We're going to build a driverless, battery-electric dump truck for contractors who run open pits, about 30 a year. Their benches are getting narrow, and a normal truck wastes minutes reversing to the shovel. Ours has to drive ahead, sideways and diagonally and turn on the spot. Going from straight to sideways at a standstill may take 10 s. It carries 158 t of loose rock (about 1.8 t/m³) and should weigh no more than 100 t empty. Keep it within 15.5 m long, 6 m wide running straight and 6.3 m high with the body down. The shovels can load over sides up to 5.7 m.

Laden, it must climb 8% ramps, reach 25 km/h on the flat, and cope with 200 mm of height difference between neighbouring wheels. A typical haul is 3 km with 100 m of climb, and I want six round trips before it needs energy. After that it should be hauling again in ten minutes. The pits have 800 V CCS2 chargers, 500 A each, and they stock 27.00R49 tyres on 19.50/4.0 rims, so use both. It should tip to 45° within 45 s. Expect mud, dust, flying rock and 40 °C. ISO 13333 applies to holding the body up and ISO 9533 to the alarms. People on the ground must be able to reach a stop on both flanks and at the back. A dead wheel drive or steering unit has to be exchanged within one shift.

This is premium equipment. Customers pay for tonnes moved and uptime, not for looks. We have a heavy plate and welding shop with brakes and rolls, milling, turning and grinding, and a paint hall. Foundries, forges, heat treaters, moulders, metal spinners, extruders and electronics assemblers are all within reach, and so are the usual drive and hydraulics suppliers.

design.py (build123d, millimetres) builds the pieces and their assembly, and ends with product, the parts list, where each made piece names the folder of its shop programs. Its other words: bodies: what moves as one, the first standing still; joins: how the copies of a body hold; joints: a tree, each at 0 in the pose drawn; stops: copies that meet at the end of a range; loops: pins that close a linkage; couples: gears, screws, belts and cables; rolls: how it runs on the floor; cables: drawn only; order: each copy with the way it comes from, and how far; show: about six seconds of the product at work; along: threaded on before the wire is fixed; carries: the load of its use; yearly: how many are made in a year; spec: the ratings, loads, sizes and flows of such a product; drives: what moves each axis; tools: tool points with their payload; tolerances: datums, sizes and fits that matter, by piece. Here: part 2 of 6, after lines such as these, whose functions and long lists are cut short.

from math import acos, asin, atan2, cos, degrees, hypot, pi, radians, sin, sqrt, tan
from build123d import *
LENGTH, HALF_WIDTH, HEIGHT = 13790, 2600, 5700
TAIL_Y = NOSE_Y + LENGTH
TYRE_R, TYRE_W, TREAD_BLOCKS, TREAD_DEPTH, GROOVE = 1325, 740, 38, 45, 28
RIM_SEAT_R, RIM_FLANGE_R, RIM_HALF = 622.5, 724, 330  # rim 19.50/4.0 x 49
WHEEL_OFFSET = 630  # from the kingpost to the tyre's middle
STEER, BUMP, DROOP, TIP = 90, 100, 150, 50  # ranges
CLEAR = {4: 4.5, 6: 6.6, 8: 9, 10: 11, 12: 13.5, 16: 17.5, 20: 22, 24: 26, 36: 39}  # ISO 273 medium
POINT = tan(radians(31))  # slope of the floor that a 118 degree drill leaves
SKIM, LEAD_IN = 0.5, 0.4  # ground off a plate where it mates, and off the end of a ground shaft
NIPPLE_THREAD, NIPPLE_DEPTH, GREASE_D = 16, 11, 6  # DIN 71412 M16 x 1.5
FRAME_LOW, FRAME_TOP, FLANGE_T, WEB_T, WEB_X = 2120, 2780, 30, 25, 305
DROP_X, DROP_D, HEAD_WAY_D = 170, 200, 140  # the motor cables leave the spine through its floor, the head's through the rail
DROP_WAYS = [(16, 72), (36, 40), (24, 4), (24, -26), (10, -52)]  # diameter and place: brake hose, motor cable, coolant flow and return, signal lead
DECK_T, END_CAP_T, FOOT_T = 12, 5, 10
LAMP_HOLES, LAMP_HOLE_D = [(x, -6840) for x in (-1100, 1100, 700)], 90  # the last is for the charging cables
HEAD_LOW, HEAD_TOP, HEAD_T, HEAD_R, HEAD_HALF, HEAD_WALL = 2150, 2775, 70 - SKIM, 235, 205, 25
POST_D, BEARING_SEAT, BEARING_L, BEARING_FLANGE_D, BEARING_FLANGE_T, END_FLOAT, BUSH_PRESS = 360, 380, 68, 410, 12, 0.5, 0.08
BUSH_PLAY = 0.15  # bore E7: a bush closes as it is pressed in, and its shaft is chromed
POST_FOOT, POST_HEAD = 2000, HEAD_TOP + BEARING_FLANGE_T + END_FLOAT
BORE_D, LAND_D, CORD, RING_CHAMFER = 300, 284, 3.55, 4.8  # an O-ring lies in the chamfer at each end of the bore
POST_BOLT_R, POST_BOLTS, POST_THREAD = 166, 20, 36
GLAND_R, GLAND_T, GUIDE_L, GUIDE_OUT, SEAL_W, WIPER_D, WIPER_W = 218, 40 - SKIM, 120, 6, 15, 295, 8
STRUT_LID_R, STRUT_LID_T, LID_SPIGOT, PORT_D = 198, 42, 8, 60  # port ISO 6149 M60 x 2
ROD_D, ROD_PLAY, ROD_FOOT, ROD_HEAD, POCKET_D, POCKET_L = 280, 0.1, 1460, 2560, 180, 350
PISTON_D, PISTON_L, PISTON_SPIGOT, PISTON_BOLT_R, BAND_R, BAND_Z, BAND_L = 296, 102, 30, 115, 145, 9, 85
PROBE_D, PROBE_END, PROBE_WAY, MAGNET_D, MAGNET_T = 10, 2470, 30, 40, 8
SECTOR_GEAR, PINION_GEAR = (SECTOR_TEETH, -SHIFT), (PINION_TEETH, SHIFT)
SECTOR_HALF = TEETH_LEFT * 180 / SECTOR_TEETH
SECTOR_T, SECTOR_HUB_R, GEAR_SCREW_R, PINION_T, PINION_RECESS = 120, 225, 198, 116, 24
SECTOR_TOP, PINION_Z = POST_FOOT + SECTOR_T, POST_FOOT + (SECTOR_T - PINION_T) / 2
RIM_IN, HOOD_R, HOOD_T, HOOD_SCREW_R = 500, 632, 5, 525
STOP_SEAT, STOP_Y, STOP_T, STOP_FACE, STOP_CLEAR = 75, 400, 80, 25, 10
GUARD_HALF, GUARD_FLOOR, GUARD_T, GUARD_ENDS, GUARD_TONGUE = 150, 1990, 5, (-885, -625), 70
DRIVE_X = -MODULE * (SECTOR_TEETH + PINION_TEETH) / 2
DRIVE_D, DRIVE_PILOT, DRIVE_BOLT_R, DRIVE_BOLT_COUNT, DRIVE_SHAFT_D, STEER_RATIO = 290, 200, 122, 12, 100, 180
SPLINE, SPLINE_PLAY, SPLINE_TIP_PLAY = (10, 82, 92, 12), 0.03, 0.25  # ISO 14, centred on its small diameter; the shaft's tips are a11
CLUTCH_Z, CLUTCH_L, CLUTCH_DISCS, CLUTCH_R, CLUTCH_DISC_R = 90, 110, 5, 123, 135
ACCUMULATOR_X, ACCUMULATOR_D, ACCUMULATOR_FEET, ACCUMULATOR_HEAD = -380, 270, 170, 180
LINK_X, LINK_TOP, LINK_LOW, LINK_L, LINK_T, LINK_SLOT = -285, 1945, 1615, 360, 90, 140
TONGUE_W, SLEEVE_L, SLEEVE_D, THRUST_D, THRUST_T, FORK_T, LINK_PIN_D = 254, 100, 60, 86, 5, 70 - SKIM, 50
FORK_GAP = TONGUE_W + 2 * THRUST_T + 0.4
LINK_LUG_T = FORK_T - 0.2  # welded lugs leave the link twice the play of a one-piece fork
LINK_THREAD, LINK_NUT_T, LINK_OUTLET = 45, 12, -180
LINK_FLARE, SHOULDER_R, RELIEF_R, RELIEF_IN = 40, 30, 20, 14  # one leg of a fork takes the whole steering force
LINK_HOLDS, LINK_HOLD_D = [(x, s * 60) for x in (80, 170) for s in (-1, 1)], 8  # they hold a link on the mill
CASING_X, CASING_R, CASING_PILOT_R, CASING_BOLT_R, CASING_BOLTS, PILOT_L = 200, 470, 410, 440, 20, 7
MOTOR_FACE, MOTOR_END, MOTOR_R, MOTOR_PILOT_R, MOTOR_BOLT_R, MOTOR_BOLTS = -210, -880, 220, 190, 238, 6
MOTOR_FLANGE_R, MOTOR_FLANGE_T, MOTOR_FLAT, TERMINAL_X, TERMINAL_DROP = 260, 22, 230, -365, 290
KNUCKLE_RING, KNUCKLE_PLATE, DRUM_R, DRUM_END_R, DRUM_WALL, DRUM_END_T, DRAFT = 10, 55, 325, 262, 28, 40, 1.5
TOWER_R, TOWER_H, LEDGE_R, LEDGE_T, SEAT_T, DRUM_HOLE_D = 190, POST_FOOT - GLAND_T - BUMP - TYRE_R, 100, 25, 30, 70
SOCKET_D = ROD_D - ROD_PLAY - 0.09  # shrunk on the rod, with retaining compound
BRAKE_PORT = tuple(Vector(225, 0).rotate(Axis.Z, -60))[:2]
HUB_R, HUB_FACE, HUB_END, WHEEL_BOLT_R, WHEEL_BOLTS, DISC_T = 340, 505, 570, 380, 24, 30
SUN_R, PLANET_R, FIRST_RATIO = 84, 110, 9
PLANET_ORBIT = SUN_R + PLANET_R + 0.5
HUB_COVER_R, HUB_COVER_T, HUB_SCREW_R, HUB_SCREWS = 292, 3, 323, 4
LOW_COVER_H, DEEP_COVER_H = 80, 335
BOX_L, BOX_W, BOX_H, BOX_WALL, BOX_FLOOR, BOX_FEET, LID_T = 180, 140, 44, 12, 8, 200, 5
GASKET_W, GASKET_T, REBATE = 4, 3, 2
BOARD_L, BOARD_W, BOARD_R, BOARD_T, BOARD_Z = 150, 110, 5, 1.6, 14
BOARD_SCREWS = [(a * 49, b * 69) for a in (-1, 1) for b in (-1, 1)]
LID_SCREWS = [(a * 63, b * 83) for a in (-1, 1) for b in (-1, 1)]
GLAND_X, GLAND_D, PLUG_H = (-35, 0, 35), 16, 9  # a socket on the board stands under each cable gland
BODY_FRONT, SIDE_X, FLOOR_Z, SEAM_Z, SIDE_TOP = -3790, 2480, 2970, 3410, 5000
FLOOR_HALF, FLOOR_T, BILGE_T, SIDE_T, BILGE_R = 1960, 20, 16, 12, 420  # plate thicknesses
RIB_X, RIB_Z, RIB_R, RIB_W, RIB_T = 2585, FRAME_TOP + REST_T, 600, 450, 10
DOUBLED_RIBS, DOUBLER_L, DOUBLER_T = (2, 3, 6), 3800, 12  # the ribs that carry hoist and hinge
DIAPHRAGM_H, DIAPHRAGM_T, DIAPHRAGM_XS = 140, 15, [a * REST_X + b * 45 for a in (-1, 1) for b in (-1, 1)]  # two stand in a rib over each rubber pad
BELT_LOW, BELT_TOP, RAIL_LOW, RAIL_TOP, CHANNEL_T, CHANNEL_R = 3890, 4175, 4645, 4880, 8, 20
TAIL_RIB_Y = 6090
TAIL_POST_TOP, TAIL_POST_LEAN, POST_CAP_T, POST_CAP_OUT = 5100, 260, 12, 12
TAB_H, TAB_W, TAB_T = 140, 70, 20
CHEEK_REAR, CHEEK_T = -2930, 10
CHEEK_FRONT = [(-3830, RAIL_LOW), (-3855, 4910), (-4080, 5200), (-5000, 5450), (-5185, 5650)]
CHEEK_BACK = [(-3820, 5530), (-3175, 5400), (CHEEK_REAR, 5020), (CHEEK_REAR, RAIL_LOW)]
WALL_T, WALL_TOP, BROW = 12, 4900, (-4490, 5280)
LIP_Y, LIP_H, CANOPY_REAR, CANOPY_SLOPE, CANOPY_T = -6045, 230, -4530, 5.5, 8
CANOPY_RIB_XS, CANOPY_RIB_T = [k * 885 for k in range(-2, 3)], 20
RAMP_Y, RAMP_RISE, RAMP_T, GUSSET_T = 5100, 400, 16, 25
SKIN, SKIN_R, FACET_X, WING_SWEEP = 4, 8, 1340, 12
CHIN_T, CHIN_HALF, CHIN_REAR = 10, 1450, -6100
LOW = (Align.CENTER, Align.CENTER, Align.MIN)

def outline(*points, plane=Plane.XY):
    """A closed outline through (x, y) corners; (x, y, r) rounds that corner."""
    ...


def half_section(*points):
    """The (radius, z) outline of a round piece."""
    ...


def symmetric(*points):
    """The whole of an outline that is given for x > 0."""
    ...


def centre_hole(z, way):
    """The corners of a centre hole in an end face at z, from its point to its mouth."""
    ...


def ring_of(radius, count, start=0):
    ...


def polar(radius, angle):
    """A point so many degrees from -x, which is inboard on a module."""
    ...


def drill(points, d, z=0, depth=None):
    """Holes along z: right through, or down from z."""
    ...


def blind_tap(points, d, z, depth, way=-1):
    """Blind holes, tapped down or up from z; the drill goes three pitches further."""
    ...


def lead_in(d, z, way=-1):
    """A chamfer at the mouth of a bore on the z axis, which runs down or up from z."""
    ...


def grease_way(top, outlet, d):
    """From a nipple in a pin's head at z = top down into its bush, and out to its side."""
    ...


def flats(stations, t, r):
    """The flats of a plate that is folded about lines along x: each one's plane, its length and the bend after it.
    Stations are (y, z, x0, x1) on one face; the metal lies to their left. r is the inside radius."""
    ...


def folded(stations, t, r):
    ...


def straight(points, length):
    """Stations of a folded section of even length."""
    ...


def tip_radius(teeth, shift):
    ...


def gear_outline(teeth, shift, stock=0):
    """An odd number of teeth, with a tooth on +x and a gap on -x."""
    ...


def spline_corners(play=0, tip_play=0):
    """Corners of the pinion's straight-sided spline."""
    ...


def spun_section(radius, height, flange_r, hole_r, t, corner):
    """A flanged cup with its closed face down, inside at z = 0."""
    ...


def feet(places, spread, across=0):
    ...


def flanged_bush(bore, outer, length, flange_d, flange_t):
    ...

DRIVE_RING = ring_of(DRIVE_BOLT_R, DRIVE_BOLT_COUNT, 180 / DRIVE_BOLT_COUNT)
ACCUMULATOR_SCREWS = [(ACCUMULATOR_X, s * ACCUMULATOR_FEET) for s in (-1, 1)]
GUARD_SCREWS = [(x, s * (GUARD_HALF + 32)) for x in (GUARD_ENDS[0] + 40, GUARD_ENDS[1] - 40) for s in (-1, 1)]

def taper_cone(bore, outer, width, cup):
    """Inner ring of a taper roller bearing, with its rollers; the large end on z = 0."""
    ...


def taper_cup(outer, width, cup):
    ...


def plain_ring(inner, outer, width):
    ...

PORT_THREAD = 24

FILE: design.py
def make_accumulator():
    """Bought: two nitrogen chambers, a soft one for the empty truck and a hard one for the load; its head holds the levelling and relief valves and the pressure sensor.
    Laden it stands at 45 bar, and reaches 100 at the bump stop."""
    r, foot = ACCUMULATOR_D / 2, HEAD_LOW + 2 - HEAD_TOP
    with BuildPart() as part:
        revolve(half_section((0, foot), (r - 0.5, foot, 20), (r - 0.5, 0), (0, 0)), Axis.Z)
        with BuildSketch():
            RectangleRounded(ACCUMULATOR_D, 2 * ACCUMULATOR_FEET + 40, 30)
        extrude(amount=15)
        with Locations((0, 0, 15)):
            Box(ACCUMULATOR_HEAD, 220, 135, align=LOW)
        drill([(0, y) for _, y in ACCUMULATOR_SCREWS], CLEAR[10])
    return part.part


# ================================================================ corner module: steering drive, z = 0 on its mounting face
def clutch_outside(gap=0):
    """The (radius, z) outside of the last ring gear, with its friction discs."""
    pitch = CLUTCH_L / CLUTCH_DISCS
    disc = [(CLUTCH_R, 0.3), (CLUTCH_DISC_R, 0.3), (CLUTCH_DISC_R, 0.7), (CLUTCH_R, 0.7)]
    return [(CLUTCH_R + gap, CLUTCH_Z), *[(r + gap, CLUTCH_Z + pitch * (k + up)) for k in range(CLUTCH_DISCS) for r, up in disc], (CLUTCH_R + gap, CLUTCH_Z + CLUTCH_L)]


def make_steering_gearbox():
    """Bought: the housing, with the clutch's fixed discs and the disc springs that squeeze them"""
    r = DRIVE_SHAFT_D / 2
    with BuildPart() as part:
        revolve(half_section((r, -HEAD_T), (DRIVE_PILOT / 2 - 1, -HEAD_T), (DRIVE_PILOT / 2 - 0.03, -HEAD_T + 3), (DRIVE_PILOT / 2 - 0.03, 0), (DRIVE_D / 2, 0), (DRIVE_D / 2, 310),
                             (120, 330), (20, 330), (20, 310), (115, 310), (115, CLUTCH_Z + CLUTCH_L), *clutch_outside(1)[::-1], (115, CLUTCH_Z), (115, 60), (r, 60)), Axis.Z)
        drill(DRIVE_RING, 20, 35, 35)
    return part.part


def make_steering_clutch():
    """The last stage's ring gear, held only by its friction discs. When a rock puts 100 kN m on the kingpost it slips, and motor and brake
    need not turn; the encoders on the kingpost keep the true angle, and the motor steers back."""
    with BuildPart() as part:
        revolve(half_section((115, CLUTCH_Z), *clutch_outside(), (115, CLUTCH_Z + CLUTCH_L)), Axis.Z)
    return part.part


PINION_FOOT, SPLINE_L = PINION_Z + PINION_RECESS - HEAD_LOW - HEAD_T, PINION_T - PINION_RECESS


def make_steering_shaft():
    """The gearbox's output: last planet carrier, planets and splined shaft."""
    r, shoulder = DRIVE_SHAFT_D / 2 - 0.05, PINION_FOOT + SPLINE_L
    with BuildPart() as part:
        revolve(half_section((0, shoulder), (r, shoulder), (r, 60.1), (105, 60.1), (105, 90), (0, 90)), Axis.Z)
        extrude(outline(*spline_corners(SPLINE_PLAY, SPLINE_TIP_PLAY), plane=Plane.XY.offset(PINION_FOOT + 1)), SPLINE_L - 1)
        with Locations((0, 0, 90)), PolarLocations(67, 3):
            Cylinder(47, 110, align=LOW)
        drill([(0, 0)], 16, PINION_FOOT + 50, 50)
    return part.part


def make_steering_sun():
    """The gearbox's input, with its first stages."""
    with BuildPart() as part:
        revolve(half_section((0, 90.5), (19.5, 90.5), (19.5, 205), (110, 205), (110, 309.9), (19.95, 309.9), (19.95, 350), (0, 350)), Axis.Z)
    return part.part


def make_steering_stator():
    with BuildPart() as part:
        revolve(half_section((30, 330), (120, 330), (120, 590), (20, 590), (20, 570), (105, 570), (105, 550), (66, 550), (66, 370), (105, 370), (105, 350), (30, 350)), Axis.Z)
    return part.part


def make_steering_rotor():
    with BuildPart() as part:
        revolve(half_section((0, 350), (29, 350), (29, 370), (65, 370), (65, 550), (19.95, 550), (19.95, 610), (79, 610), (79, 625), (0, 625)), Axis.Z)
    return part.part


def make_steering_brake():
    """Holding brake and resolver, with the drive's plugs."""
    with BuildPart() as part:
        revolve(half_section((25, 590), (100, 590), (100, 680), (0, 680), (0, 625.5), (80, 625.5), (80, 609.5), (25, 609.5)), Axis.Z)
        with Locations((-97, 0, 645)):
            Box(26, 70, 70)
    return part.part


WASHER_D, WASHER_T = 108, 10


def make_pinion():
    """Its washer and screw lie in a recess."""
    with BuildPart() as part:
        extrude(gear_outline(*PINION_GEAR), PINION_T, dir=(0, 0, 1))
        extrude(outline(*spline_corners()), PINION_T, mode=Mode.SUBTRACT)
        revolve(half_section((0, 0), (WASHER_D / 2 + 2, 0), (WASHER_D / 2 + 2, PINION_RECESS, 1), (0, PINION_RECESS)), Axis.Z, mode=Mode.SUBTRACT)
    return part.part


def make_pinion_washer():
    return plain_ring(CLEAR[16], WASHER_D, WASHER_T)


GUARD = [(y, z, *GUARD_ENDS) for y, z in symmetric((HEAD_HALF, HEAD_LOW), (GUARD_HALF - GUARD_T, HEAD_LOW), (GUARD_HALF - GUARD_T, GUARD_FLOOR))], GUARD_T, 8
NOZZLE_D = 12
LUBRICATOR = (DRIVE_X - tip_radius(*PINION_GEAR) - NOZZLE_D / 2 - 1, 0)


def make_pinion_guard():
    """It hangs under the head, and with the hood and the head's flange it boxes in the pinion and the mesh; its tongue reaches under the sector's rim, and it drains at the back."""
    mouth, half = GUARD_ENDS[1], GUARD_HALF - 30
    with BuildPart() as part:
        add(folded(*GUARD))
        extrude(outline((mouth, -half), (mouth + GUARD_TONGUE, -half, 30), (mouth + GUARD_TONGUE, half, 30), (mouth, half), plane=Plane.XY.offset(GUARD_FLOOR - GUARD_T)), GUARD_T, dir=(0, 0, 1))
        drill(GUARD_SCREWS, CLEAR[10], HEAD_LOW, GUARD_T)
        drill([LUBRICATOR], NIPPLE_THREAD, GUARD_FLOOR, GUARD_T)
    return part.part


def make_lubricator():
    """Bought: its slotted nozzle stands beside the pinion, and lays fresh grease on the whole width of each tooth that passes."""
    with BuildPart() as part:
        add(stud_unit([(15, 0), (15, 15), (45, 35), (45, 160), (40, 165), (0, 165)], NIPPLE_THREAD, NIPPLE_DEPTH - 3))
        Cylinder(NOZZLE_D / 2, PINION_Z + PINION_T - GUARD_FLOOR + GUARD_T, align=(Align.CENTER, Align.CENTER, Align.MAX))
    return part.part


# ================================================================ corner module: kingpost and strut, z = 0 at the kingpost's foot
POST_L, POST_R, POST_RING = POST_HEAD - POST_FOOT, (POST_D - 0.1) / 2, ring_of(POST_BOLT_R, POST_BOLTS)
LAND_SLOPE = POINT * (BORE_D - LAND_D) / 2
LOWER_BORE, UPPER_BORE = GUIDE_L - GUIDE_OUT, ROD_HEAD - DROOP - POST_FOOT + LAND_SLOPE  # the land between them is the droop stop
GEAR_SCREWS, PISTON_RING = ring_of(GEAR_SCREW_R, 4, 45), ring_of(PISTON_BOLT_R, 6)


def make_kingpost():
    """Kingpost and strut cylinder in one: it turns in the head, and the rod slides in it."""
    bore, land = BORE_D / 2, LAND_D / 2
    with BuildPart() as part:
        revolve(half_section((bore + RING_CHAMFER, 0), (POST_R, 0), (POST_R, POST_L - 2), (POST_R - LEAD_IN, POST_L), (bore + RING_CHAMFER, POST_L), (bore, POST_L - RING_CHAMFER),
                             (bore, UPPER_BORE), (land, UPPER_BORE - LAND_SLOPE), (land, LOWER_BORE + LAND_SLOPE), (bore, LOWER_BORE), (bore, RING_CHAMFER)), Axis.Z)
        blind_tap(POST_RING, 16, 0, POST_THREAD, 1)
        blind_tap(POST_RING, 16, POST_L, POST_THREAD)
    return part.part


SPACER_H, SPACER_BORE = HEAD_LOW - BEARING_FLANGE_T - SECTOR_TOP, POST_D + 1


def make_bearing_spacer():
    """The thrust runner: it lies on the sector's hub, under the lower bush's flange."""
    return plain_ring(SPACER_BORE, BEARING_FLANGE_D, SPACER_H)


GLAND_BORE, GLAND_PILOT, SEAL_SEAT = ROD_D + 0.5, BORE_D + 0.2, GUIDE_OUT + SEAL_W
GLAND_SCREWS = ((POST_RING, 16, 26), (GEAR_SCREWS, 12, 20))  # places, thread and counterbore


def make_gland():
    """It shuts the kingpost's foot, carries the sector's hub, and is the bump stop."""
    with BuildPart() as part:
        revolve(half_section((WIPER_D / 2, -GLAND_T), (GLAND_R, -GLAND_T), (GLAND_R, 0), (GLAND_PILOT / 2, 0), (GLAND_PILOT / 2, -GUIDE_OUT), (BORE_D / 2, -GUIDE_OUT),
                             (BORE_D / 2, -SEAL_SEAT), (GLAND_BORE / 2, -SEAL_SEAT), (GLAND_BORE / 2, WIPER_W - GLAND_T), (WIPER_D / 2, WIPER_W - GLAND_T)), Axis.Z)
        for places, d, counterbore in GLAND_SCREWS:
            drill(places, CLEAR[d])
            drill(places, counterbore, d + 1 - GLAND_T, d + 1)
    return part.part


def make_guide_bush():
    """Bought; PTFE-faced, and wet with the strut's oil. Its end centres the gland."""
    with BuildPart() as part:
        add(plain_ring(ROD_D + BUSH_PLAY, BORE_D + BUSH_PRESS, GUIDE_L))
        chamfer(part.edges().filter_by(GeomType.CIRCLE), 0.5)
    return part.part


def make_rod_seal():
    """Bought; its lip is drawn free, and stands 1.5 into the rod."""
    r = ROD_D / 2
    with BuildPart() as part:
        revolve(half_section((r + 0.2, 0), (BORE_D / 2, 0), (BORE_D / 2, SEAL_W - 1), (r - 1.5, SEAL_W - 1), (r - 1.5, SEAL_W - 4)), Axis.Z)
    return part.part


def make_rod_wiper():
    return plain_ring(ROD_D - 0.2, WIPER_D, WIPER_W)


def make_gland_ring():
    with BuildPart() as part:
        Torus((BORE_D + CORD) / 2, CORD / 2)
    return part.part


LID_SPIGOT_R = (BORE_D - 0.1) / 2


def make_strut_lid():
    """It shuts the kingpost's head, and hangs it on the upper bush's flange when the wheel is off the ground."""
    with BuildPart() as part:
        revolve(half_section((0, -LID_SPIGOT), (LID_SPIGOT_R - 1, -LID_SPIGOT), (LID_SPIGOT_R, 1 - LID_SPIGOT), (LID_SPIGOT_R, 0), (STRUT_LID_R, 0), (STRUT_LID_R, STRUT_LID_T), (0, STRUT_LID_T)), Axis.Z)
        drill(POST_RING, CLEAR[16])
        drill([(0, 0)], PORT_D - 2)
        drill([(0, 0)], PORT_D, STRUT_LID_T, PORT_THREAD + 6)
    return part.part


ROD_L, ROD_R, ROD_THREAD = ROD_HEAD - ROD_FOOT, (ROD_D - ROD_PLAY) / 2, 46


def make_strut_rod():
    """One diameter from end to end, with no notch where it leaves the knuckle. It is hollow above the lower guide."""
    floor = ROD_L - POCKET_L
    with BuildPart() as part:
        revolve(half_section((0, 0), (ROD_R - LEAD_IN, 0), (ROD_R, 2), (ROD_R, ROD_L), (POCKET_D / 2 + 1, ROD_L), (POCKET_D / 2, ROD_L - 1), (POCKET_D / 2, floor),
                             (0, floor - POINT * POCKET_D / 2)), Axis.Z)
        blind_tap([(0, 0)], 20, 0, ROD_THREAD, 1)
        blind_tap(PISTON_RING, 20, ROD_L, ROD_THREAD)
    return part.part


ROD_WASHER_D, ROD_WASHER_T, SEAT_R = 240, 20, ROD_D / 2 - 1
ROD_WASHER_Z = ROD_FOOT - SEAT_T - LEDGE_T - ROD_WASHER_T
SEAT_OUTSIDE = [(LEDGE_R, 0), (SEAT_R, POINT * (SEAT_R - LEDGE_R)), (SEAT_R, SEAT_T - 1), (SEAT_R - 1, SEAT_T)]


def make_rod_seat():
    """It lies in the cone at the foot of the knuckle's socket, and the rod stands on it."""
    with BuildPart() as part:
        revolve(half_section((0, 0), *SEAT_OUTSIDE, (0, SEAT_T)), Axis.Z)
        drill([(0, 0)], CLEAR[20])
    return part.part


def make_rod_washer():
    """Under the socket's ledge: its screw keeps the knuckle on the rod, whichever way the rod is turned."""
    return plain_ring(CLEAR[20], ROD_WASHER_D, ROD_WASHER_T)


PISTON_OUTSIDE = [(POCKET_D / 2 - 1, -PISTON_SPIGOT), (POCKET_D / 2 - 0.03, 2 - PISTON_SPIGOT), (POCKET_D / 2 - 0.03, 0), (LAND_D / 2, 0), (PISTON_D / 2, POINT * (PISTON_D - LAND_D) / 2),
                  (PISTON_D / 2, BAND_Z), (BAND_R, BAND_Z), (BAND_R, BAND_Z + BAND_L), (PISTON_D / 2, BAND_Z + BAND_L), (PISTON_D / 2, PISTON_L - 1), (PISTON_D / 2 - 1, PISTON_L)]


def make_piston():
    bore, seat = PROBE_WAY / 2, PISTON_L - MAGNET_T
    with BuildPart() as part:
        revolve(half_section((bore, -PISTON_SPIGOT), *PISTON_OUTSIDE, (MAGNET_D / 2, PISTON_L), (MAGNET_D / 2, seat), (bore, seat)), Axis.Z)
        drill(PISTON_RING, CLEAR[20])
    return part.part


def make_guide_band():
    """Bought: half of a split guide band; oil passes through the two gaps, which damp the strut."""
    with BuildPart() as part:
        add(plain_ring(2 * BAND_R, BORE_D - 0.1, BAND_L))
        split(bisect_by=Plane.YZ.offset(4))
    return part.part


def fan(half):
    """All that lies within so many degrees of inboard."""
    return outline((0, 0), *[polar(2 * HOOD_R, half * k / 2) for k in range(2, -3, -1)])


def sector_blank(rim):
    """The sector's plan, cut from the round rim given."""
    with BuildSketch() as plan:
        add(rim)
        add(fan(SECTOR_HALF), mode=Mode.INTERSECT)
        Circle(SECTOR_HUB_R)
        Rectangle(STOP_SEAT, 2 * RIM_IN, align=(Align.MIN, Align.CENTER))  # the steering stops' seats
        fillet([plan.vertices().sort_by_distance((*polar(SECTOR_HUB_R, s * SECTOR_HALF), 0))[0] for s in (-1, 1)], 20)
        for inner, a, b in ((275, 52, 84), (300, -17, 17), (275, -84, -52)):
            add(outline(*[(*polar(r, angle), 30) for r, angle in ((inner, b), (RIM_IN, b), (RIM_IN, a), (inner, a))]), mode=Mode.SUBTRACT)
    return plan.sketch


HOOD_SCREWS = [polar(HOOD_SCREW_R, 60 * k) for k in (-1.5, -0.5, 0.5, 1.5)]
GEAR_THREAD = 28


def make_sector_gear():
    """Coarse, hardened teeth, as on a shovel's swing gear. They turn with the tyre and always face away from its spray; the hood roofs them, and nothing below them holds grit or water."""
    with BuildPart() as part:
        extrude(sector_blank(gear_outline(*SECTOR_GEAR)), SECTOR_T, dir=(0, 0, 1))
        drill([(0, 0)], POST_D)
        lead_in(POST_D, 0, 1)
        drill(HOOD_SCREWS, CLEAR[10])
        blind_tap(GEAR_SCREWS, 12, 0, GEAR_THREAD, 1)
    return part.part


def make_steering_stop():
    """One on each end of the sector: at full lock its nose meets the edge of the head's floor, before the tyre meets the frame."""
    throat, top = HEAD_LOW - STOP_CLEAR, HEAD_LOW + STOP_FACE
    with BuildPart() as part:
        extrude(outline((STOP_SEAT, POST_FOOT), (HEAD_R, SECTOR_TOP - 40, 30), (HEAD_R, top, 10), (HEAD_HALF, top), (HEAD_HALF, throat, 8), (STOP_SEAT, SECTOR_TOP)), STOP_T)
    return part.part


def make_gear_hood():
    """A closed roof on the sector's rim. Its eave stands out over the teeth as far as the pinion's shaft allows, and the pinion's teeth run under it."""
    with BuildPart() as part:
        with BuildSketch():
            Circle(HOOD_R)
            Circle(RIM_IN, mode=Mode.SUBTRACT)
            add(fan(SECTOR_HALF + 2), mode=Mode.INTERSECT)
        extrude(amount=HOOD_T)
        drill(HOOD_SCREWS, 10)
    return part.part


def make_link_lug():
    top = POST_FOOT - LINK_TOP
    with BuildPart() as part:
        extrude(outline(*symmetric((48, -50, 45), (80, top))), LINK_LUG_T)
        drill([(0, 0)], LINK_PIN_D)
    return part.part


LINK_RELIEFS = [(LINK_L - LINK_SLOT + RELIEF_IN, s * (FORK_GAP / 2 - RELIEF_IN)) for s in (-1, 1)]


def link_plan(end, stock=0, shoulder_r=SHOULDER_R, relief_r=RELIEF_R):
    """The tongue's eye at the origin, the fork's at x = LINK_L; wide round reliefs ease the fork's corners, and let the grinding wheel run out."""
    outer, root, tongue, gap = FORK_GAP / 2 + FORK_T, LINK_L - LINK_SLOT, TONGUE_W / 2 + stock, FORK_GAP / 2 - stock
    side = [(-end, tongue), (LINK_SLOT, tongue, shoulder_r), (LINK_SLOT + LINK_FLARE, outer), (LINK_L + end, outer), (LINK_L + end, gap), (root, gap)]
    with BuildSketch() as plan:
        add(outline(*[(x, -y, *radius) for x, y, *radius in side], *reversed(side)))
        with Locations(*LINK_RELIEFS):
            Circle(relief_r, mode=Mode.SUBTRACT)
    return plan.sketch


def make_torque_link():
    with BuildPart() as part:
        extrude(link_plan(LINK_T / 2), LINK_T / 2, both=True)
        with BuildSketch(Plane.XZ):
            with Locations((LINK_L / 2, 0)):
                SlotCenterToCenter(LINK_L, LINK_T)
        extrude(amount=FORK_GAP, both=True, mode=Mode.INTERSECT)
        drill(LINK_HOLDS, LINK_HOLD_D)
        with Locations(Plane.XZ):
            Hole(SLEEVE_D / 2)
            with Locations((LINK_L, 0)):
                Hole(LINK_PIN_D / 2)
    return part.part


LINK_SLEEVE = LINK_PIN_D, SLEEVE_D, SLEEVE_L, THRUST_D, THRUST_T


def make_link_sleeve():
    """One from each side of a tongue; the flanges carry the steering force, and grease comes in between the two."""
    return flanged_bush(*LINK_SLEEVE)


FORK_W = FORK_GAP + 2 * FORK_T
LINK_PIN_L, LINK_PIN_END, LINK_PIN_HEAD = FORK_W + 0.3, FORK_W + 18, 10  # the nut locks on the pin's shoulder, and leaves the fork free
LINK_PIN_OUTSIDE = [(LINK_THREAD / 2 - 1, -LINK_PIN_END), (LINK_THREAD / 2, 1 - LINK_PIN_END), (LINK_THREAD / 2, -LINK_PIN_L - 3), (LINK_THREAD / 2 - 1.2, -LINK_PIN_L - 3),
                    (LINK_THREAD / 2 - 1.2, -LINK_PIN_L), (LINK_PIN_D / 2 - 1, -LINK_PIN_L), (LINK_PIN_D / 2 - 0.07, 3 - LINK_PIN_L), (LINK_PIN_D / 2 - 0.07, -FORK_T + 1),
                    (LINK_PIN_D / 2 + 0.04, -FORK_T + 2), (LINK_PIN_D / 2 + 0.04, 0), (32, 0), (32, LINK_PIN_HEAD - 1), (31, LINK_PIN_HEAD)]


def make_link_pin():
    with BuildPart() as part:
        revolve(half_section(*centre_hole(-LINK_PIN_END, 1), *LINK_PIN_OUTSIDE, (0, LINK_PIN_HEAD)), Axis.Z)
        grease_way(LINK_PIN_HEAD, LINK_OUTLET, LINK_PIN_D)
    return part.part


def make_link_nut():
    with BuildPart() as part:
        add(plain_ring(LINK_THREAD, 65, LINK_NUT_T))
        with PolarLocations(32.5, 4):
            Box(5, 6, 2 * LINK_NUT_T, mode=Mode.SUBTRACT)
    return part.part


def make_grease_nipple():
    with BuildPart() as part:
        add(stud_unit([(2.4, 0), (2.4, 10), (3.25, 11), (3.25, 13), (2, 14.5), (0, 14.5)], NIPPLE_THREAD, NIPPLE_DEPTH - 3))
        with BuildSketch():
            RegularPolygon(8.5, 6, major_radius=False)
        extrude(amount=5)
    return part.part


# ================================================================ corner module: knuckle, z inboard from the gearbox's face, y up from the axle
KNUCKLE_L, LUG_Y, LUG_Z, LEDGE_Y = CASING_X - MOTOR_FACE, LINK_LOW - TYRE_R, CASING_X - LINK_X, ROD_FOOT - SEAT_T - TYRE_R
CAST_STOCK, BORE_STOCK, TONGUE_CAST, TONGUE_ROOT, TONGUE_FACE = 3, 6, 284, 300, LUG_Z - 48
CASING_RING, WHEEL_RING = ring_of(CASING_BOLT_R, CASING_BOLTS, 180 / CASING_BOLTS), ring_of(WHEEL_BOLT_R, WHEEL_BOLTS)  # the casing's bolts straddle the rod's socket
MOTOR_RING, HUB_RING = ring_of(MOTOR_BOLT_R, MOTOR_BOLTS), ring_of(HUB_SCREW_R, HUB_SCREWS, 45)
SOCKET = Plane((0, 0, CASING_X), x_dir=(1, 0, 0), z_dir=(0, 1, 0))  # z up the rod, y outboard
CASING_THREAD, MOTOR_THREAD, GATE_X = 45, 27, CASING_R - 4
FIXTURE_HOLES = ring_of(CASING_PILOT_R - 35, 4, 45)  # they hold it on the mill, and drain the joint


def tower():
    """The rod's socket: round at its back, and running into the flange with draft."""
    lean, depth = radians(DRAFT), CASING_X - KNUCKLE_RING
    foot = TOWER_R / cos(lean) + depth * tan(lean)
    with BuildPart() as part:
        with BuildSketch(SOCKET.offset(LEDGE_Y - LEDGE_T)):
            with BuildLine():
                back = ThreePointArc((-TOWER_R * cos(lean), -TOWER_R * sin(lean)), (0, -TOWER_R), (TOWER_R * cos(lean), -TOWER_R * sin(lean)))
                Polyline(back @ 1, (foot, depth), (-foot, depth), back @ 0)
            make_face()
        extrude(amount=TOWER_H - LEDGE_Y + LEDGE_T)
    return part.part


def knuckle_outside():
    """As cast: the gearbox's flange with its pilot ring, the drum, the rod's tower and the lower link's tongue."""
    end, tip, lean = KNUCKLE_L + CAST_STOCK, LUG_Z + 50, tan(radians(1))
    side = lambda z: TONGUE_CAST / 2 + (tip - z) * lean
    with BuildPart() as part:
        revolve(half_section((0, KNUCKLE_RING), (CASING_PILOT_R - CAST_STOCK - 0.4, KNUCKLE_RING), (CASING_PILOT_R - CAST_STOCK, -CAST_STOCK), (CASING_R - 0.4, -CAST_STOCK),
                             (CASING_R, KNUCKLE_RING), (CASING_R - 1.5, KNUCKLE_PLATE), (DRUM_R, KNUCKLE_PLATE, 40), (DRUM_END_R, end), (0, end)), Axis.Z)
        add(tower())
        fillet(part.edges(Select.NEW).filter_by_position(Axis.Z, KNUCKLE_PLATE - 1, KNUCKLE_L), 15)
        with BuildPart(mode=Mode.PRIVATE) as tongue:
            extrude(outline((LUG_Y - 53, TONGUE_ROOT), (LUG_Y + 85, TONGUE_ROOT), (LUG_Y + 47, tip, 46), (LUG_Y - 47, tip, 46), plane=Plane.YZ), TOWER_R, both=True)
            extrude(outline(*symmetric((side(TONGUE_ROOT), TONGUE_ROOT), (side(tip), tip)), plane=Plane.XZ), TOWER_H, both=True, mode=Mode.INTERSECT)
        add(tongue.part)
    return part.part


def socket_profile(stock=0):
    """The socket's cone and wall, from the ledge's edge up."""
    r = SOCKET_D / 2 - stock
    return [(LEDGE_R, LEDGE_Y + stock), (r, LEDGE_Y + stock + POINT * (r - LEDGE_R)), (r, TOWER_H - 3), (r + 3, TOWER_H)]


def knuckle_hollow():
    """What the core leaves: the drum's inside, in which the tower hangs above the sun shaft, and the socket with its ledge."""
    end, wall, neck = KNUCKLE_L + CAST_STOCK, KNUCKLE_L - DRUM_END_T, MOTOR_PILOT_R - CAST_STOCK
    with BuildPart() as part:
        revolve(half_section((0, KNUCKLE_RING), (DRUM_R - DRUM_WALL + 6, KNUCKLE_RING), (DRUM_END_R - DRUM_WALL + 7, wall, 20), (neck, wall), (neck, end), (0, end)), Axis.Z)
        add(tower(), mode=Mode.SUBTRACT)
        with BuildPart(mode=Mode.PRIVATE) as socket:
            revolve(half_section((0, LEDGE_Y - LEDGE_T), (LEDGE_R, LEDGE_Y - LEDGE_T), *socket_profile(BORE_STOCK), (0, TOWER_H)), Axis.Z)
        add(SOCKET.location * socket.part)
    return part.part


def make_knuckle():
    with BuildPart() as part:
        add(knuckle_outside())
        add(knuckle_hollow(), mode=Mode.SUBTRACT)
        with BuildPart(mode=Mode.PRIVATE) as bored:
            revolve(half_section((0, LEDGE_Y), *socket_profile(), (0, TOWER_H)), Axis.Z)
        add(SOCKET.location * bored.part, mode=Mode.SUBTRACT)
        drill([(0, 0)], 2 * CASING_R, 0, KNUCKLE_RING)
        drill([(0, 0)], 2 * CASING_PILOT_R, PILOT_L + 1, PILOT_L + 1)
        drill([(0, 0)], 2 * MOTOR_PILOT_R, LUG_Z, LUG_Z - KNUCKLE_L + PILOT_L + 1)
        with Locations((0, MOTOR_FLAT + 2, KNUCKLE_L)):
            Box(2 * DRUM_R, 2 * DRUM_R, KNUCKLE_RING, align=(Align.CENTER, Align.MAX, Align.MIN), mode=Mode.SUBTRACT)
        with Locations(*[(s * (TONGUE_W / 2 + 10), LUG_Y, TONGUE_FACE) for s in (-1, 1)]):
            Box(20, 200, 200, align=LOW, mode=Mode.SUBTRACT)
        with Locations(Plane.YZ.shift_origin((0, LUG_Y, LUG_Z))):
            Hole(SLEEVE_D / 2)
        with Locations(SOCKET.offset(-DRUM_R)):
            Cylinder(DRUM_HOLE_D / 2, DRUM_R, align=LOW, mode=Mode.SUBTRACT)  # for the rod screw's driver, the brake hose and water
        with Locations((GATE_X, 0, 0)):
            Box(CASING_R, CASING_R, KNUCKLE_PLATE, align=(Align.MIN, Align.CENTER, Align.MIN), mode=Mode.SUBTRACT)  # the gate is milled off here
        drill(FIXTURE_HOLES, 6)
        blind_tap(CASING_RING, 24, 0, CASING_THREAD, 1)
        blind_tap(MOTOR_RING, 16, KNUCKLE_L, MOTOR_THREAD)
    return part.part


# ================================================================ corner module: wheel drive, z outboard from the kingpost along the axle, its inside
PLANET_Z, PLANET_W = 340, 130


def make_gear_casing():
    """Bought gearbox: the fixed casing, with the first stage's ring, the second stage's planet pins and the brake's oil way."""
    back, pilot = CASING_X - PILOT_L, CASING_PILOT_R - 0.05
    with BuildPart() as part:
        revolve(half_section((30, back), (pilot - 2, back), (pilot, back + 2), (pilot, CASING_X), (CASING_R, CASING_X),
                             (CASING_R, 240), (258, 240), (258, 262), (240, 262), (240, 565), (70, 565), (70, PLANET_Z + PLANET_W + 1), (SUN_R + 4, PLANET_Z + PLANET_W + 1),
                             (SUN_R + 4, 322), (211, 322), (211, 213), (30, 213)), Axis.Z)
        with Locations((0, 0, PLANET_Z - 0.1)), PolarLocations(PLANET_ORBIT, 3):
            Cylinder(PLANET_R + 5, PLANET_W + 0.2, align=LOW, mode=Mode.SUBTRACT)
            Cylinder(40, PLANET_W + 0.2, align=LOW)
        drill(CASING_RING, CLEAR[24])
        drill([BRAKE_PORT], 8)
    return part.part


def make_gear_hub():
    """Bought gearbox: the hub, which is the second stage's ring."""
    ring = SUN_R + 2 * PLANET_R + 1
    with BuildPart() as part:
        revolve(half_section((310, 262), (HUB_R, 262), (HUB_R, 470), (410, 470), (410, HUB_FACE), (HUB_R - 0.05, HUB_FACE), (HUB_R - 0.05, HUB_END), (241, HUB_END), (241, 555), (310, 555),
                             (310, 485), (ring, 485), (ring, 327), (310, 327)), Axis.Z)
        drill(WHEEL_RING, 24)
        drill(HUB_RING, 10, HUB_END, 22)
    return part.part


def make_hub_cone():
    return taper_cone(240, 310, 65, 50)


def make_hub_cup():
    return taper_cup(310, 65, 50)

def make_face_seal():
    return plain_ring(620, 2 * HUB_R, 21.9)


def make_planet():
    return plain_ring(80.1, 2 * PLANET_R, PLANET_W)


def make_planet_carrier():
    """Bought gearbox: first carrier with its planets, second sun, and the brake's discs."""
    with BuildPart() as part:
        revolve(half_section((0, 300), (190, 300), (190, 321.9), (SUN_R, 321.9), (SUN_R, PLANET_Z + PLANET_W + 0.9), (69.95, PLANET_Z + PLANET_W + 0.9), (69.95, 620), (0, 620)), Axis.Z)
        with Locations((0, 0, 225)), PolarLocations(118.5, 3):
            Cylinder(92, 75, align=LOW)
        with Locations((0, 0, 580), (0, 0, 602)):
            Cylinder(190, 10, align=LOW)
    return part.part


MOTOR_SPLINE, MOTOR_SPLINE_L = MOTOR_FACE - 23, 70


def make_sun_shaft():
    """A quill: it passes under the rod to the motor, and is long enough to bend by what the two pilots leave."""
    with BuildPart() as part:
        revolve(half_section((0, MOTOR_SPLINE), (29.5, MOTOR_SPLINE), (29.5, 180), (29.95, 182), (29.95, 222), (26, 222), (26, 299.9), (0, 299.9)), Axis.Z)
        with BuildSketch(Plane.XY.offset(MOTOR_SPLINE)):
            RegularPolygon(24.97, 6, major_radius=False)  # the spline
        extrude(amount=-MOTOR_SPLINE_L)
    return part.part


def make_service_brake():
    """Closed by springs and released by oil, so every wheel also parks."""
    with BuildPart() as part:
        revolve(half_section((75, 565), (235, 565), (235, 635), (0, 635), (0, 622), (75, 622), (75, 612.5), (192, 612.5), (192, 601.5), (75, 601.5), (75, 590.5), (192, 590.5),
                             (192, 579.5), (75, 579.5)), Axis.Z)
        drill([BRAKE_PORT], 8, 625, 60)
    return part.part


def make_parking_brake():
    """A second spring pack with its release piston, on the same discs and the same oil."""
    with BuildPart() as part:
        revolve(half_section((0, 635), (220, 635), (220, 660), (250, 680), (250, 845), (235, 860), (0, 860)), Axis.Z)
    return part.part


CORE_ENDS = (MOTOR_END + 110, MOTOR_FACE - 110)


def make_motor_housing():
    """Its flange has a flat under the torque link; the terminal box's glands grip the hanging loops."""
    pilot, back = MOTOR_PILOT_R - 0.03, MOTOR_FACE - MOTOR_FLANGE_T
    with BuildPart() as part:
        revolve(half_section((62.5, MOTOR_FACE + PILOT_L), (pilot - 1, MOTOR_FACE + PILOT_L), (pilot, MOTOR_FACE + PILOT_L - 1), (pilot, MOTOR_FACE), (MOTOR_FLANGE_R, MOTOR_FACE),
                             (MOTOR_FLANGE_R, back), (MOTOR_R, back), (MOTOR_R, MOTOR_END + 10), (MOTOR_R - 10, MOTOR_END), (62.5, MOTOR_END), (62.5, MOTOR_END + 30),
                             (200, MOTOR_END + 30), (200, MOTOR_FACE - 30), (62.5, MOTOR_FACE - 30)), Axis.Z)
        split(bisect_by=Plane.XZ.offset(-MOTOR_FLAT))
        with Locations((0, -TERMINAL_DROP, TERMINAL_X)):
            Box(160, TERMINAL_DROP - 202, 160, align=(Align.CENTER, Align.MIN, Align.CENTER))
        drill(MOTOR_RING, CLEAR[16], MOTOR_FACE, MOTOR_FLANGE_T)
    return part.part


def make_motor_stator():
    a, b = CORE_ENDS
    with BuildPart() as part:
        revolve(half_section((130, a), (140, a), (146, a - 60), (184, a - 60), (190, a), (200, a), (200, b), (190, b), (184, b + 60), (146, b + 60), (140, b), (130, b)), Axis.Z)
    return part.part


def make_motor_rotor():
    a, b = CORE_ENDS
    with BuildPart() as part:
        revolve(half_section((0, MOTOR_END - 30), (20, MOTOR_END - 30), (20, MOTOR_END + 2), (35, MOTOR_END + 2), (35, MOTOR_END + 27), (42, MOTOR_END + 27), (42, a), (128, a), (128, b), (42, b),
                             (42, MOTOR_FACE - 27), (35, MOTOR_FACE - 27), (35, MOTOR_FACE - 2), (30, MOTOR_FACE - 2), (30, MOTOR_SPLINE), (0, MOTOR_SPLINE)), Axis.Z)
        with BuildSketch(Plane.XY.offset(MOTOR_SPLINE)):
            RegularPolygon(25, 6, major_radius=False)
        extrude(amount=-MOTOR_SPLINE_L, mode=Mode.SUBTRACT)
    return part.part


def make_motor_bearing():
    return plain_ring(70.05, 125, 24)  # 6214


def make_resolver():
    with BuildPart() as part:
        revolve(half_section((21, MOTOR_END), (75, MOTOR_END), (72, MOTOR_END - 45), (0, MOTOR_END - 45), (0, MOTOR_END - 32), (21, MOTOR_END - 32)), Axis.Z)
    return part.part


LOW_COVER, DEEP_COVER = ((HUB_COVER_R, height - HUB_COVER_T, HUB_R - 3, 6, HUB_COVER_T, 20) for height in (LOW_COVER_H, DEEP_COVER_H))


def hub_cover(sizes):
    with BuildPart() as part:
        revolve(spun_section(*sizes), Axis.Z)
        drill(HUB_RING, CLEAR[10])
    return part.part


def make_low_hub_cover():
    return hub_cover(LOW_COVER)


def make_deep_hub_cover():
    return hub_cover(DEEP_COVER)


# ================================================================ wheel, z outboard from the tyre's middle
BEAD, BARREL_R, GUTTER_R = 265, 595, 565


def rim_flange(side):
    """The section of a flange that holds the tyre's bead; the outer one is dished."""
    back = [(RIM_SEAT_R, BEAD), (684, BEAD), (706, BEAD + 16), (RIM_FLANGE_R, RIM_HALF - 5), (RIM_FLANGE_R - 5, RIM_HALF), (700, RIM_HALF)]
    return [(r, side * z) for r, z in back] + [(682, BEAD + 22, 25) if side > 0 else (682, -BEAD - 22), (RIM_SEAT_R, side * (BEAD + 22))]


def make_rim():
    disc = HUB_FACE - WHEEL_OFFSET
    with BuildPart() as part:
        revolve(half_section((HUB_R, disc), (BARREL_R, disc), (BARREL_R, -BEAD - 22), (RIM_SEAT_R, -BEAD - 22), (RIM_SEAT_R, BEAD + 22), (612, BEAD + 22), (612, BEAD + 40), (GUTTER_R + 5, BEAD + 40),
                             (GUTTER_R, BEAD + 35), (GUTTER_R, BEAD - 10), (BARREL_R, BEAD - 50), (BARREL_R, disc + DISC_T + 14), (BARREL_R - 14, disc + DISC_T), (HUB_R, disc + DISC_T)), Axis.Z)
        revolve(half_section(*rim_flange(-1)), Axis.Z)
        drill(WHEEL_RING, CLEAR[24])
    return part.part


def make_side_ring():
    with BuildPart() as part:
        revolve(half_section(*rim_flange(1)), Axis.Z)
    return part.part


def make_lock_ring():
    with BuildPart() as part:
        revolve(half_section((612, BEAD + 22), (645, BEAD + 22), (642, BEAD + 38), (636, BEAD + 44), (612, BEAD + 44)), Axis.Z)
    return part.part


def make_tyre():
    """The carcass, and on it a row of hexagonal blocks between two rows of shoulder lugs."""
    half, under = TYRE_W / 2, TYRE_R - TREAD_DEPTH
    pitch = 2 * TYRE_R * sin(radians(180 / TREAD_BLOCKS))
    a, point, flat = (pitch - GROOVE) / 2, 180, 105
    between = Vector(1, 0, 0).rotate(Axis.Z, 180 / TREAD_BLOCKS)
    mirrored = lambda *points: [*points, *[(r, -z) for r, z in reversed(points)]]
    rib = (1095, half - 8), (1100, half), (1118, half), (1124, half - 11)
    outside = mirrored((RIM_SEAT_R, BEAD), (690, BEAD - 1), (740, BEAD + 30), (850, half - 25), (960, half), (1040, half), *rib, (1160, half - 14), (under - 35, half - 55), (under, 150))
    inside = mirrored((RIM_SEAT_R, BEAD - 70), (900, half - 60), (1090, half - 70), (under - 85, 170))
    with BuildPart() as crown:
        revolve(half_section(*mirrored((under - 45, 200), (1180, half - 40), (1180, half - 12), (TYRE_R - 42, half - 12), (TYRE_R, 190))), Axis.Z)
    with BuildPart() as blocks:
        with BuildSketch(Plane.YZ.offset(1170)):
            Polygon((0, point), (a, flat), (a, -flat), (0, -point), (-a, -flat), (-a, flat), align=None)
        extrude(amount=200)
        with BuildSketch(Plane(between * 1170, x_dir=Vector(0, 0, 1).cross(between), z_dir=between)):
            for s in (-1, 1):
                Polygon(*[(x, s * y) for x, y in ((0, flat + GROOVE - 4), (a, point + GROOVE - 4), (a - 14, half), (12, half), (10, half - 48), (-10, half - 48), (-12, half), (14 - a, half), (-a, point + GROOVE - 4))], align=None)
        extrude(amount=200)
        add(crown.part.rotate(Axis.Z, 180), mode=Mode.INTERSECT)
    with BuildPart() as part:
        revolve(half_section(*outside, *inside[::-1]), Axis.Z)
        with PolarLocations(0, TREAD_BLOCKS, 360 / TREAD_BLOCKS / 4):
            add(blocks.part)
    return part.part


# ================================================================ corner controller
BOX_R, BOX_LEDGE, BOX_BASE, BOX_FOOT, SCREW_THREAD = 7, 15, BOX_FEET + 24, 8, 8


def gasket_plan(out):
    with BuildSketch() as plan:
        RectangleRounded(BOX_W - 2 * (BOX_WALL - out), BOX_L - 2 * (BOX_WALL - out), BOX_R + out)
    return plan.sketch


def make_controller_box():
    with BuildPart() as part:
        with BuildSketch():
            RectangleRounded(BOX_W, BOX_BASE, BOX_R)
        extrude(amount=BOX_FOOT)
        with BuildSketch():
            Rectangle(BOX_W, BOX_L)
        extrude(amount=BOX_H)
        with BuildSketch(Plane.XY.offset(BOARD_Z)):
            add(gasket_plan(0))
        extrude(amount=BOX_H, mode=Mode.SUBTRACT)
        with BuildSketch(Plane.XY.offset(BOX_H - REBATE)):
            add(gasket_plan(GASKET_W))
        extrude(amount=REBATE, mode=Mode.SUBTRACT)
        with BuildSketch(Plane.XY.offset(BOX_FLOOR)):
            RectangleRounded(BOX_W - 2 * BOX_WALL, BOX_L - 2 * (BOX_WALL + BOX_LEDGE), BOX_R)
        extrude(amount=BOX_H, mode=Mode.SUBTRACT)
        for screws, top in ((BOARD_SCREWS, BOARD_Z), (LID_SCREWS, BOX_H)):
            drill(screws, 3.3, top, SCREW_THREAD + 3)
            drill(screws, 4, top, SCREW_THREAD + 0.5)
        drill(feet([(0, 0)], BOX_FEET), CLEAR[10])
    return part.part


def make_lid_gasket():
    """Closed-cell EPDM; the lid squeezes it by a third."""
    with BuildPart() as part:
        with BuildSketch():
            add(gasket_plan(GASKET_W - 0.2))
            add(gasket_plan(0), mode=Mode.SUBTRACT)
        extrude(amount=GASKET_T)
    return part.part


def make_controller_lid():
    with BuildPart() as part:
        with BuildSketch():
            RectangleRounded(BOX_W, BOX_L, 2)
        extrude(amount=LID_T)
        drill(LID_SCREWS, CLEAR[4])
        drill([(x, 0) for x in GLAND_X], GLAND_D)
    return part.part


def make_controller_board():
    with BuildPart() as part:
        with BuildSketch():
            RectangleRounded(BOARD_W, BOARD_L, BOARD_R)
        extrude(amount=BOARD_T)
        drill(BOARD_SCREWS, 4.3)
    return part.part


def make_cable_gland():
    """M16 x 1.5, EN 62444."""
    with BuildPart() as part:
        add(stud_unit([(7.6, 0), (7.6, 5.5), (10.6, 5.5), (10.6, 19), (7.6, 25), (0, 25)], GLAND_D, 8))
        with BuildSketch():
            RegularPolygon(9.5, 6, major_radius=False)
        extrude(amount=3.5)
        Hole(5.1)
    return part.part


def grommet(bore, hole, wall):
    r = hole / 2
    with BuildPart() as part:
        revolve(half_section((bore / 2, -2), (r + 3, -2), (r + 3, 0), (r, 0), (r, wall), (r + 2, wall), (r - 1, wall + 6), (bore / 2, wall + 6)), Axis.Z)
    return part.part


def make_skirt_grommet():
    return grommet(6, GLAND_D, SKIN)


def make_deck_grommet():
    return grommet(LAMP_HOLE_D - 14, LAMP_HOLE_D, DECK_T)


def make_chin_grommet():
    return grommet(LAMP_HOLE_D - 14, LAMP_HOLE_D, CHIN_T)


def make_rail_grommet():
    return grommet(HEAD_WAY_D - 14, HEAD_WAY_D, WEB_T)


def make_cable_transit():
    """Bought: a rubber frame that swells in its hole; it grips the top of a wheel's hanging loops."""
    with BuildPart() as part:
        revolve(half_section((0, -5), (DROP_D / 2 + 10, -5), (DROP_D / 2 + 10, 0), (DROP_D / 2, 0), (DROP_D / 2, 60), (0, 60)), Axis.Z)
        for d, y in DROP_WAYS:
            drill([(0, y)], d)
    return part.part


# ================================================================ dump body
BODY_L = TAIL_Y - BODY_FRONT
BILGE_X = SIDE_X - BILGE_R
FLOOR_TOP = FLOOR_Z + FLOOR_T


def make_floor():
    with BuildPart() as part:
        extrude(outline(*symmetric((FLOOR_HALF, BODY_FRONT), (FLOOR_HALF, TAIL_Y))), FLOOR_T)
    return part.part


BILGE = straight([(FLOOR_HALF, FLOOR_Z), (SIDE_X, FLOOR_Z), (SIDE_X, SEAM_Z)], BODY_L), BILGE_T, BILGE_R - BILGE_T


def make_bilge():
    return folded(*BILGE)


def tail_post_y(z):
    """The front face of the leaning tail post."""
    return TAIL_RIB_Y - TAIL_POST_LEAN * (z - BELT_LOW) / (TAIL_POST_TOP - BELT_LOW)


def make_body_side():
    with BuildPart() as part:
        extrude(outline((BODY_FRONT, SEAM_Z), (TAIL_Y, SEAM_Z), (TAIL_Y, BELT_LOW), (TAIL_Y - TAIL_POST_LEAN, TAIL_POST_TOP), (tail_post_y(TAIL_POST_TOP), TAIL_POST_TOP),
                        (tail_post_y(SIDE_TOP), SIDE_TOP), (BODY_FRONT, SIDE_TOP)), SIDE_T)
    return part.part


def make_rib_web():
    outer = RIB_X - RIB_T
    with BuildPart() as part:
        with BuildSketch():
            add(outline(*symmetric((outer, RIB_Z + RIB_T, RIB_R - RIB_T), (outer, BELT_LOW))))
            add(outline(*symmetric((SIDE_X, FLOOR_Z, BILGE_R), (SIDE_X, BELT_LOW + 1))), mode=Mode.SUBTRACT)
        extrude(amount=RIB_T)
    return part.part


def rib_wrap(width):
    return straight([(-RIB_X, BELT_LOW), (-RIB_X, RIB_Z), (RIB_X, RIB_Z), (RIB_X, BELT_LOW)], width), RIB_T, RIB_R - RIB_T


RIB_CAP, TAIL_CAP = rib_wrap(RIB_W), rib_wrap(TAIL_Y - TAIL_RIB_Y)


def make_rib_cap():
    return folded(*RIB_CAP)


def make_rib_doubler():
    with BuildPart() as part:
        Box(DOUBLER_L, RIB_W - 2 * RIB_T, DOUBLER_T, align=LOW)
    return part.part


def make_diaphragm():
    """It bridges a rib's webs, and takes a pad's load off the cap."""
    with BuildPart() as part:
        with BuildSketch():
            Rectangle(RIB_W - 2 * RIB_T, DIAPHRAGM_H, align=(Align.CENTER, Align.MIN))
        extrude(amount=DIAPHRAGM_T)
    return part.part


def make_tail_cap():
    return folded(*TAIL_CAP)


BELT_ENDS, RAIL_ENDS = (BODY_FRONT, tail_post_y(BELT_TOP) - 1), (CHEEK_REAR, tail_post_y(SIDE_TOP) - 1)
BELT = straight([(SIDE_X, BELT_LOW), (HALF_WIDTH, BELT_LOW), (HALF_WIDTH, BELT_TOP), (SIDE_X, BELT_TOP)], BELT_ENDS[1] - BELT_ENDS[0]), CHANNEL_T, CHANNEL_R
TOP_RAIL = straight([(SIDE_X, RAIL_LOW), (HALF_WIDTH, RAIL_LOW), (HALF_WIDTH, RAIL_TOP), (SIDE_X + CHANNEL_T * sqrt(0.5), RAIL_TOP + HALF_WIDTH - SIDE_X - CHANNEL_T * sqrt(0.5))],
                    RAIL_ENDS[1] - RAIL_ENDS[0]), CHANNEL_T, CHANNEL_R
UPPER_POST = straight([(-RIB_W / 2, 0), (-RIB_W / 2, SIDE_X - RIB_X + 15), (RIB_W / 2, SIDE_X - RIB_X + 15), (RIB_W / 2, 0)], RAIL_LOW - BELT_TOP), CHANNEL_T, CHANNEL_R


def make_belt():
    return folded(*BELT)


def make_top_rail():
    return folded(*TOP_RAIL)


def make_upper_post():
    return folded(*UPPER_POST)


def make_belt_end():
    with BuildPart() as part:
        extrude(outline((SIDE_X + 20, BELT_LOW), (HALF_WIDTH, BELT_LOW, 28), (HALF_WIDTH, BELT_TOP, 28), (SIDE_X + 20, BELT_TOP)), CHANNEL_T)
    return part.part


def tail_post_plan(inside):
    top = TAIL_POST_TOP
    return [(tail_post_y(BELT_LOW) + inside, BELT_LOW + inside), (TAIL_Y - inside, BELT_LOW + inside), (TAIL_Y - TAIL_POST_LEAN - inside, top - inside), (tail_post_y(top) + inside, top - inside)]


def make_tail_post():
    with BuildPart() as part:
        extrude(outline(*tail_post_plan(0)), RIB_T)
    return part.part


POST_DEPTH = HALF_WIDTH - RIB_T - SIDE_X
TAIL_RIM = straight([(TAIL_Y - 3, BELT_LOW + 3), (TAIL_Y - TAIL_POST_LEAN, TAIL_POST_TOP), (tail_post_y(TAIL_POST_TOP), TAIL_POST_TOP), (TAIL_RIB_Y, BELT_LOW + 0.5)], POST_DEPTH), CHANNEL_T, CHANNEL_R


def make_tail_rim():
    return folded(*TAIL_RIM)


def make_post_cap():
    with BuildPart() as part:
        with BuildSketch():
            RectangleRounded(HALF_WIDTH - SIDE_X + SIDE_T + 2 * POST_CAP_OUT, TAIL_Y - TAIL_RIB_Y + 2 * POST_CAP_OUT, 10)
        extrude(amount=POST_CAP_T)
    return part.part


def make_tail_tab():
    """On the tail frame, under the belt's end."""
    with BuildPart() as part:
        extrude(outline((0, 0), (-TAB_W, 0), (-TAB_W, -TAB_H / 3), (-TAB_W / 3, -TAB_H), (0, -TAB_H)), TAB_T)
    return part.part


def make_front_wall():
    with BuildPart() as part:
        extrude(outline(*symmetric((SIDE_X + 20, FLOOR_Z - 20, BILGE_R + 20), (SIDE_X + 20, RAIL_LOW), (SIDE_X, RAIL_LOW), (SIDE_X, WALL_TOP))), WALL_T)
    return part.part


WALL_RIB = straight([(0, 0), (0, 110), (300, 110), (300, 0)][::-1], 2 * (SIDE_X - SIDE_T)), CHANNEL_T, CHANNEL_R
WALL_RIB_ZS = (3600, 4400)
BROW_PLATE = straight([(BODY_FRONT - WALL_T, WALL_TOP), (BODY_FRONT - WALL_T, WALL_TOP + 80), BROW][::-1], 2 * SIDE_X), WALL_T, 40


def make_wall_rib():
    return folded(*WALL_RIB)


def make_brow():
    return folded(*BROW_PLATE)


CANOPY_L = (CANOPY_REAR - LIP_Y) / cos(radians(CANOPY_SLOPE))
CANOPY_DROP = (CANOPY_REAR - LIP_Y) * tan(radians(CANOPY_SLOPE))
LIP_LOW = HEIGHT - LIP_H
CANOPY_PLANE = Plane((0, LIP_Y + CANOPY_T, LIP_LOW), x_dir=(1, 0, 0), z_dir=(0, sin(radians(CANOPY_SLOPE)), cos(radians(CANOPY_SLOPE))))
LIP = straight([(LIP_Y + 130, HEIGHT), (LIP_Y, HEIGHT), (LIP_Y, LIP_LOW)], 2 * (SIDE_X - CANOPY_T)), CANOPY_T, 14


def make_canopy():
    with BuildPart() as part:
        extrude(outline(*symmetric((SIDE_X - CANOPY_T, 0), (SIDE_X - CANOPY_T, CANOPY_L))), CANOPY_T)
    return part.part


def make_canopy_lip():
    return folded(*LIP)


def make_canopy_side():
    with BuildPart() as part:
        extrude(outline((LIP_Y, LIP_LOW), (CANOPY_REAR, LIP_LOW - CANOPY_DROP), (CANOPY_REAR, HEIGHT - CANOPY_DROP + 20), (LIP_Y + 130, HEIGHT), (LIP_Y, HEIGHT, 20)), CANOPY_T)
    return part.part


def make_canopy_rib():
    """It runs over the canopy, across the slit, and down the brow."""
    on_canopy = lambda s: tuple(CANOPY_PLANE.from_local_coords((0, s, CANOPY_T)))[1:]
    plane, length, _ = flats(*BROW_PLATE)[0]
    on_brow = lambda s: tuple(plane.from_local_coords((0, s, WALL_T)))[1:]
    with BuildPart() as part:
        extrude(outline(on_canopy(2), on_canopy(CANOPY_L + 5), on_brow(0), on_brow(length), (BODY_FRONT - 40, 5130), (CANOPY_REAR + 60, 5500), (LIP_Y + CANOPY_T + 3, LIP_LOW + 110)), CANOPY_RIB_T)
    return part.part


def make_cheek():
    with BuildPart() as part:
        extrude(outline(*CHEEK_FRONT, *CHEEK_BACK), CHEEK_T)
    return part.part


CHEEK_DEPTH = HALF_WIDTH - SIDE_X - 2 * CHEEK_T
CHEEK_EDGE = straight([(CHEEK_REAR - 10, RAIL_LOW), *CHEEK_FRONT[:-1], (CHEEK_FRONT[-1][0] + 10.6, CHEEK_FRONT[-1][1] - 11.5)][::-1], CHEEK_DEPTH), 6, 20
CHEEK_CROWN = straight([(CHEEK_REAR, RAIL_LOW + 6), *CHEEK_BACK[-2::-1], CHEEK_FRONT[-1]], CHEEK_DEPTH), 6, 20


def make_cheek_edge():
    return folded(*CHEEK_EDGE)


def make_cheek_crown():
    return folded(*CHEEK_CROWN)


TAIL_PLATE_Y = TAIL_Y - 20
RAMP_L = hypot(TAIL_Y - RAMP_Y, RAMP_RISE) - 5
RAMP_PLANE = Plane((0, RAMP_Y, FLOOR_TOP), x_dir=(1, 0, 0), z_dir=(0, -RAMP_RISE, TAIL_Y - RAMP_Y))


def bilge_x(z):
    """The inside of the bilge at height z, less the root gap."""
    r = BILGE_R - BILGE_T - 0.4
    return BILGE_X + sqrt(r ** 2 - (FLOOR_Z + BILGE_R - z) ** 2)
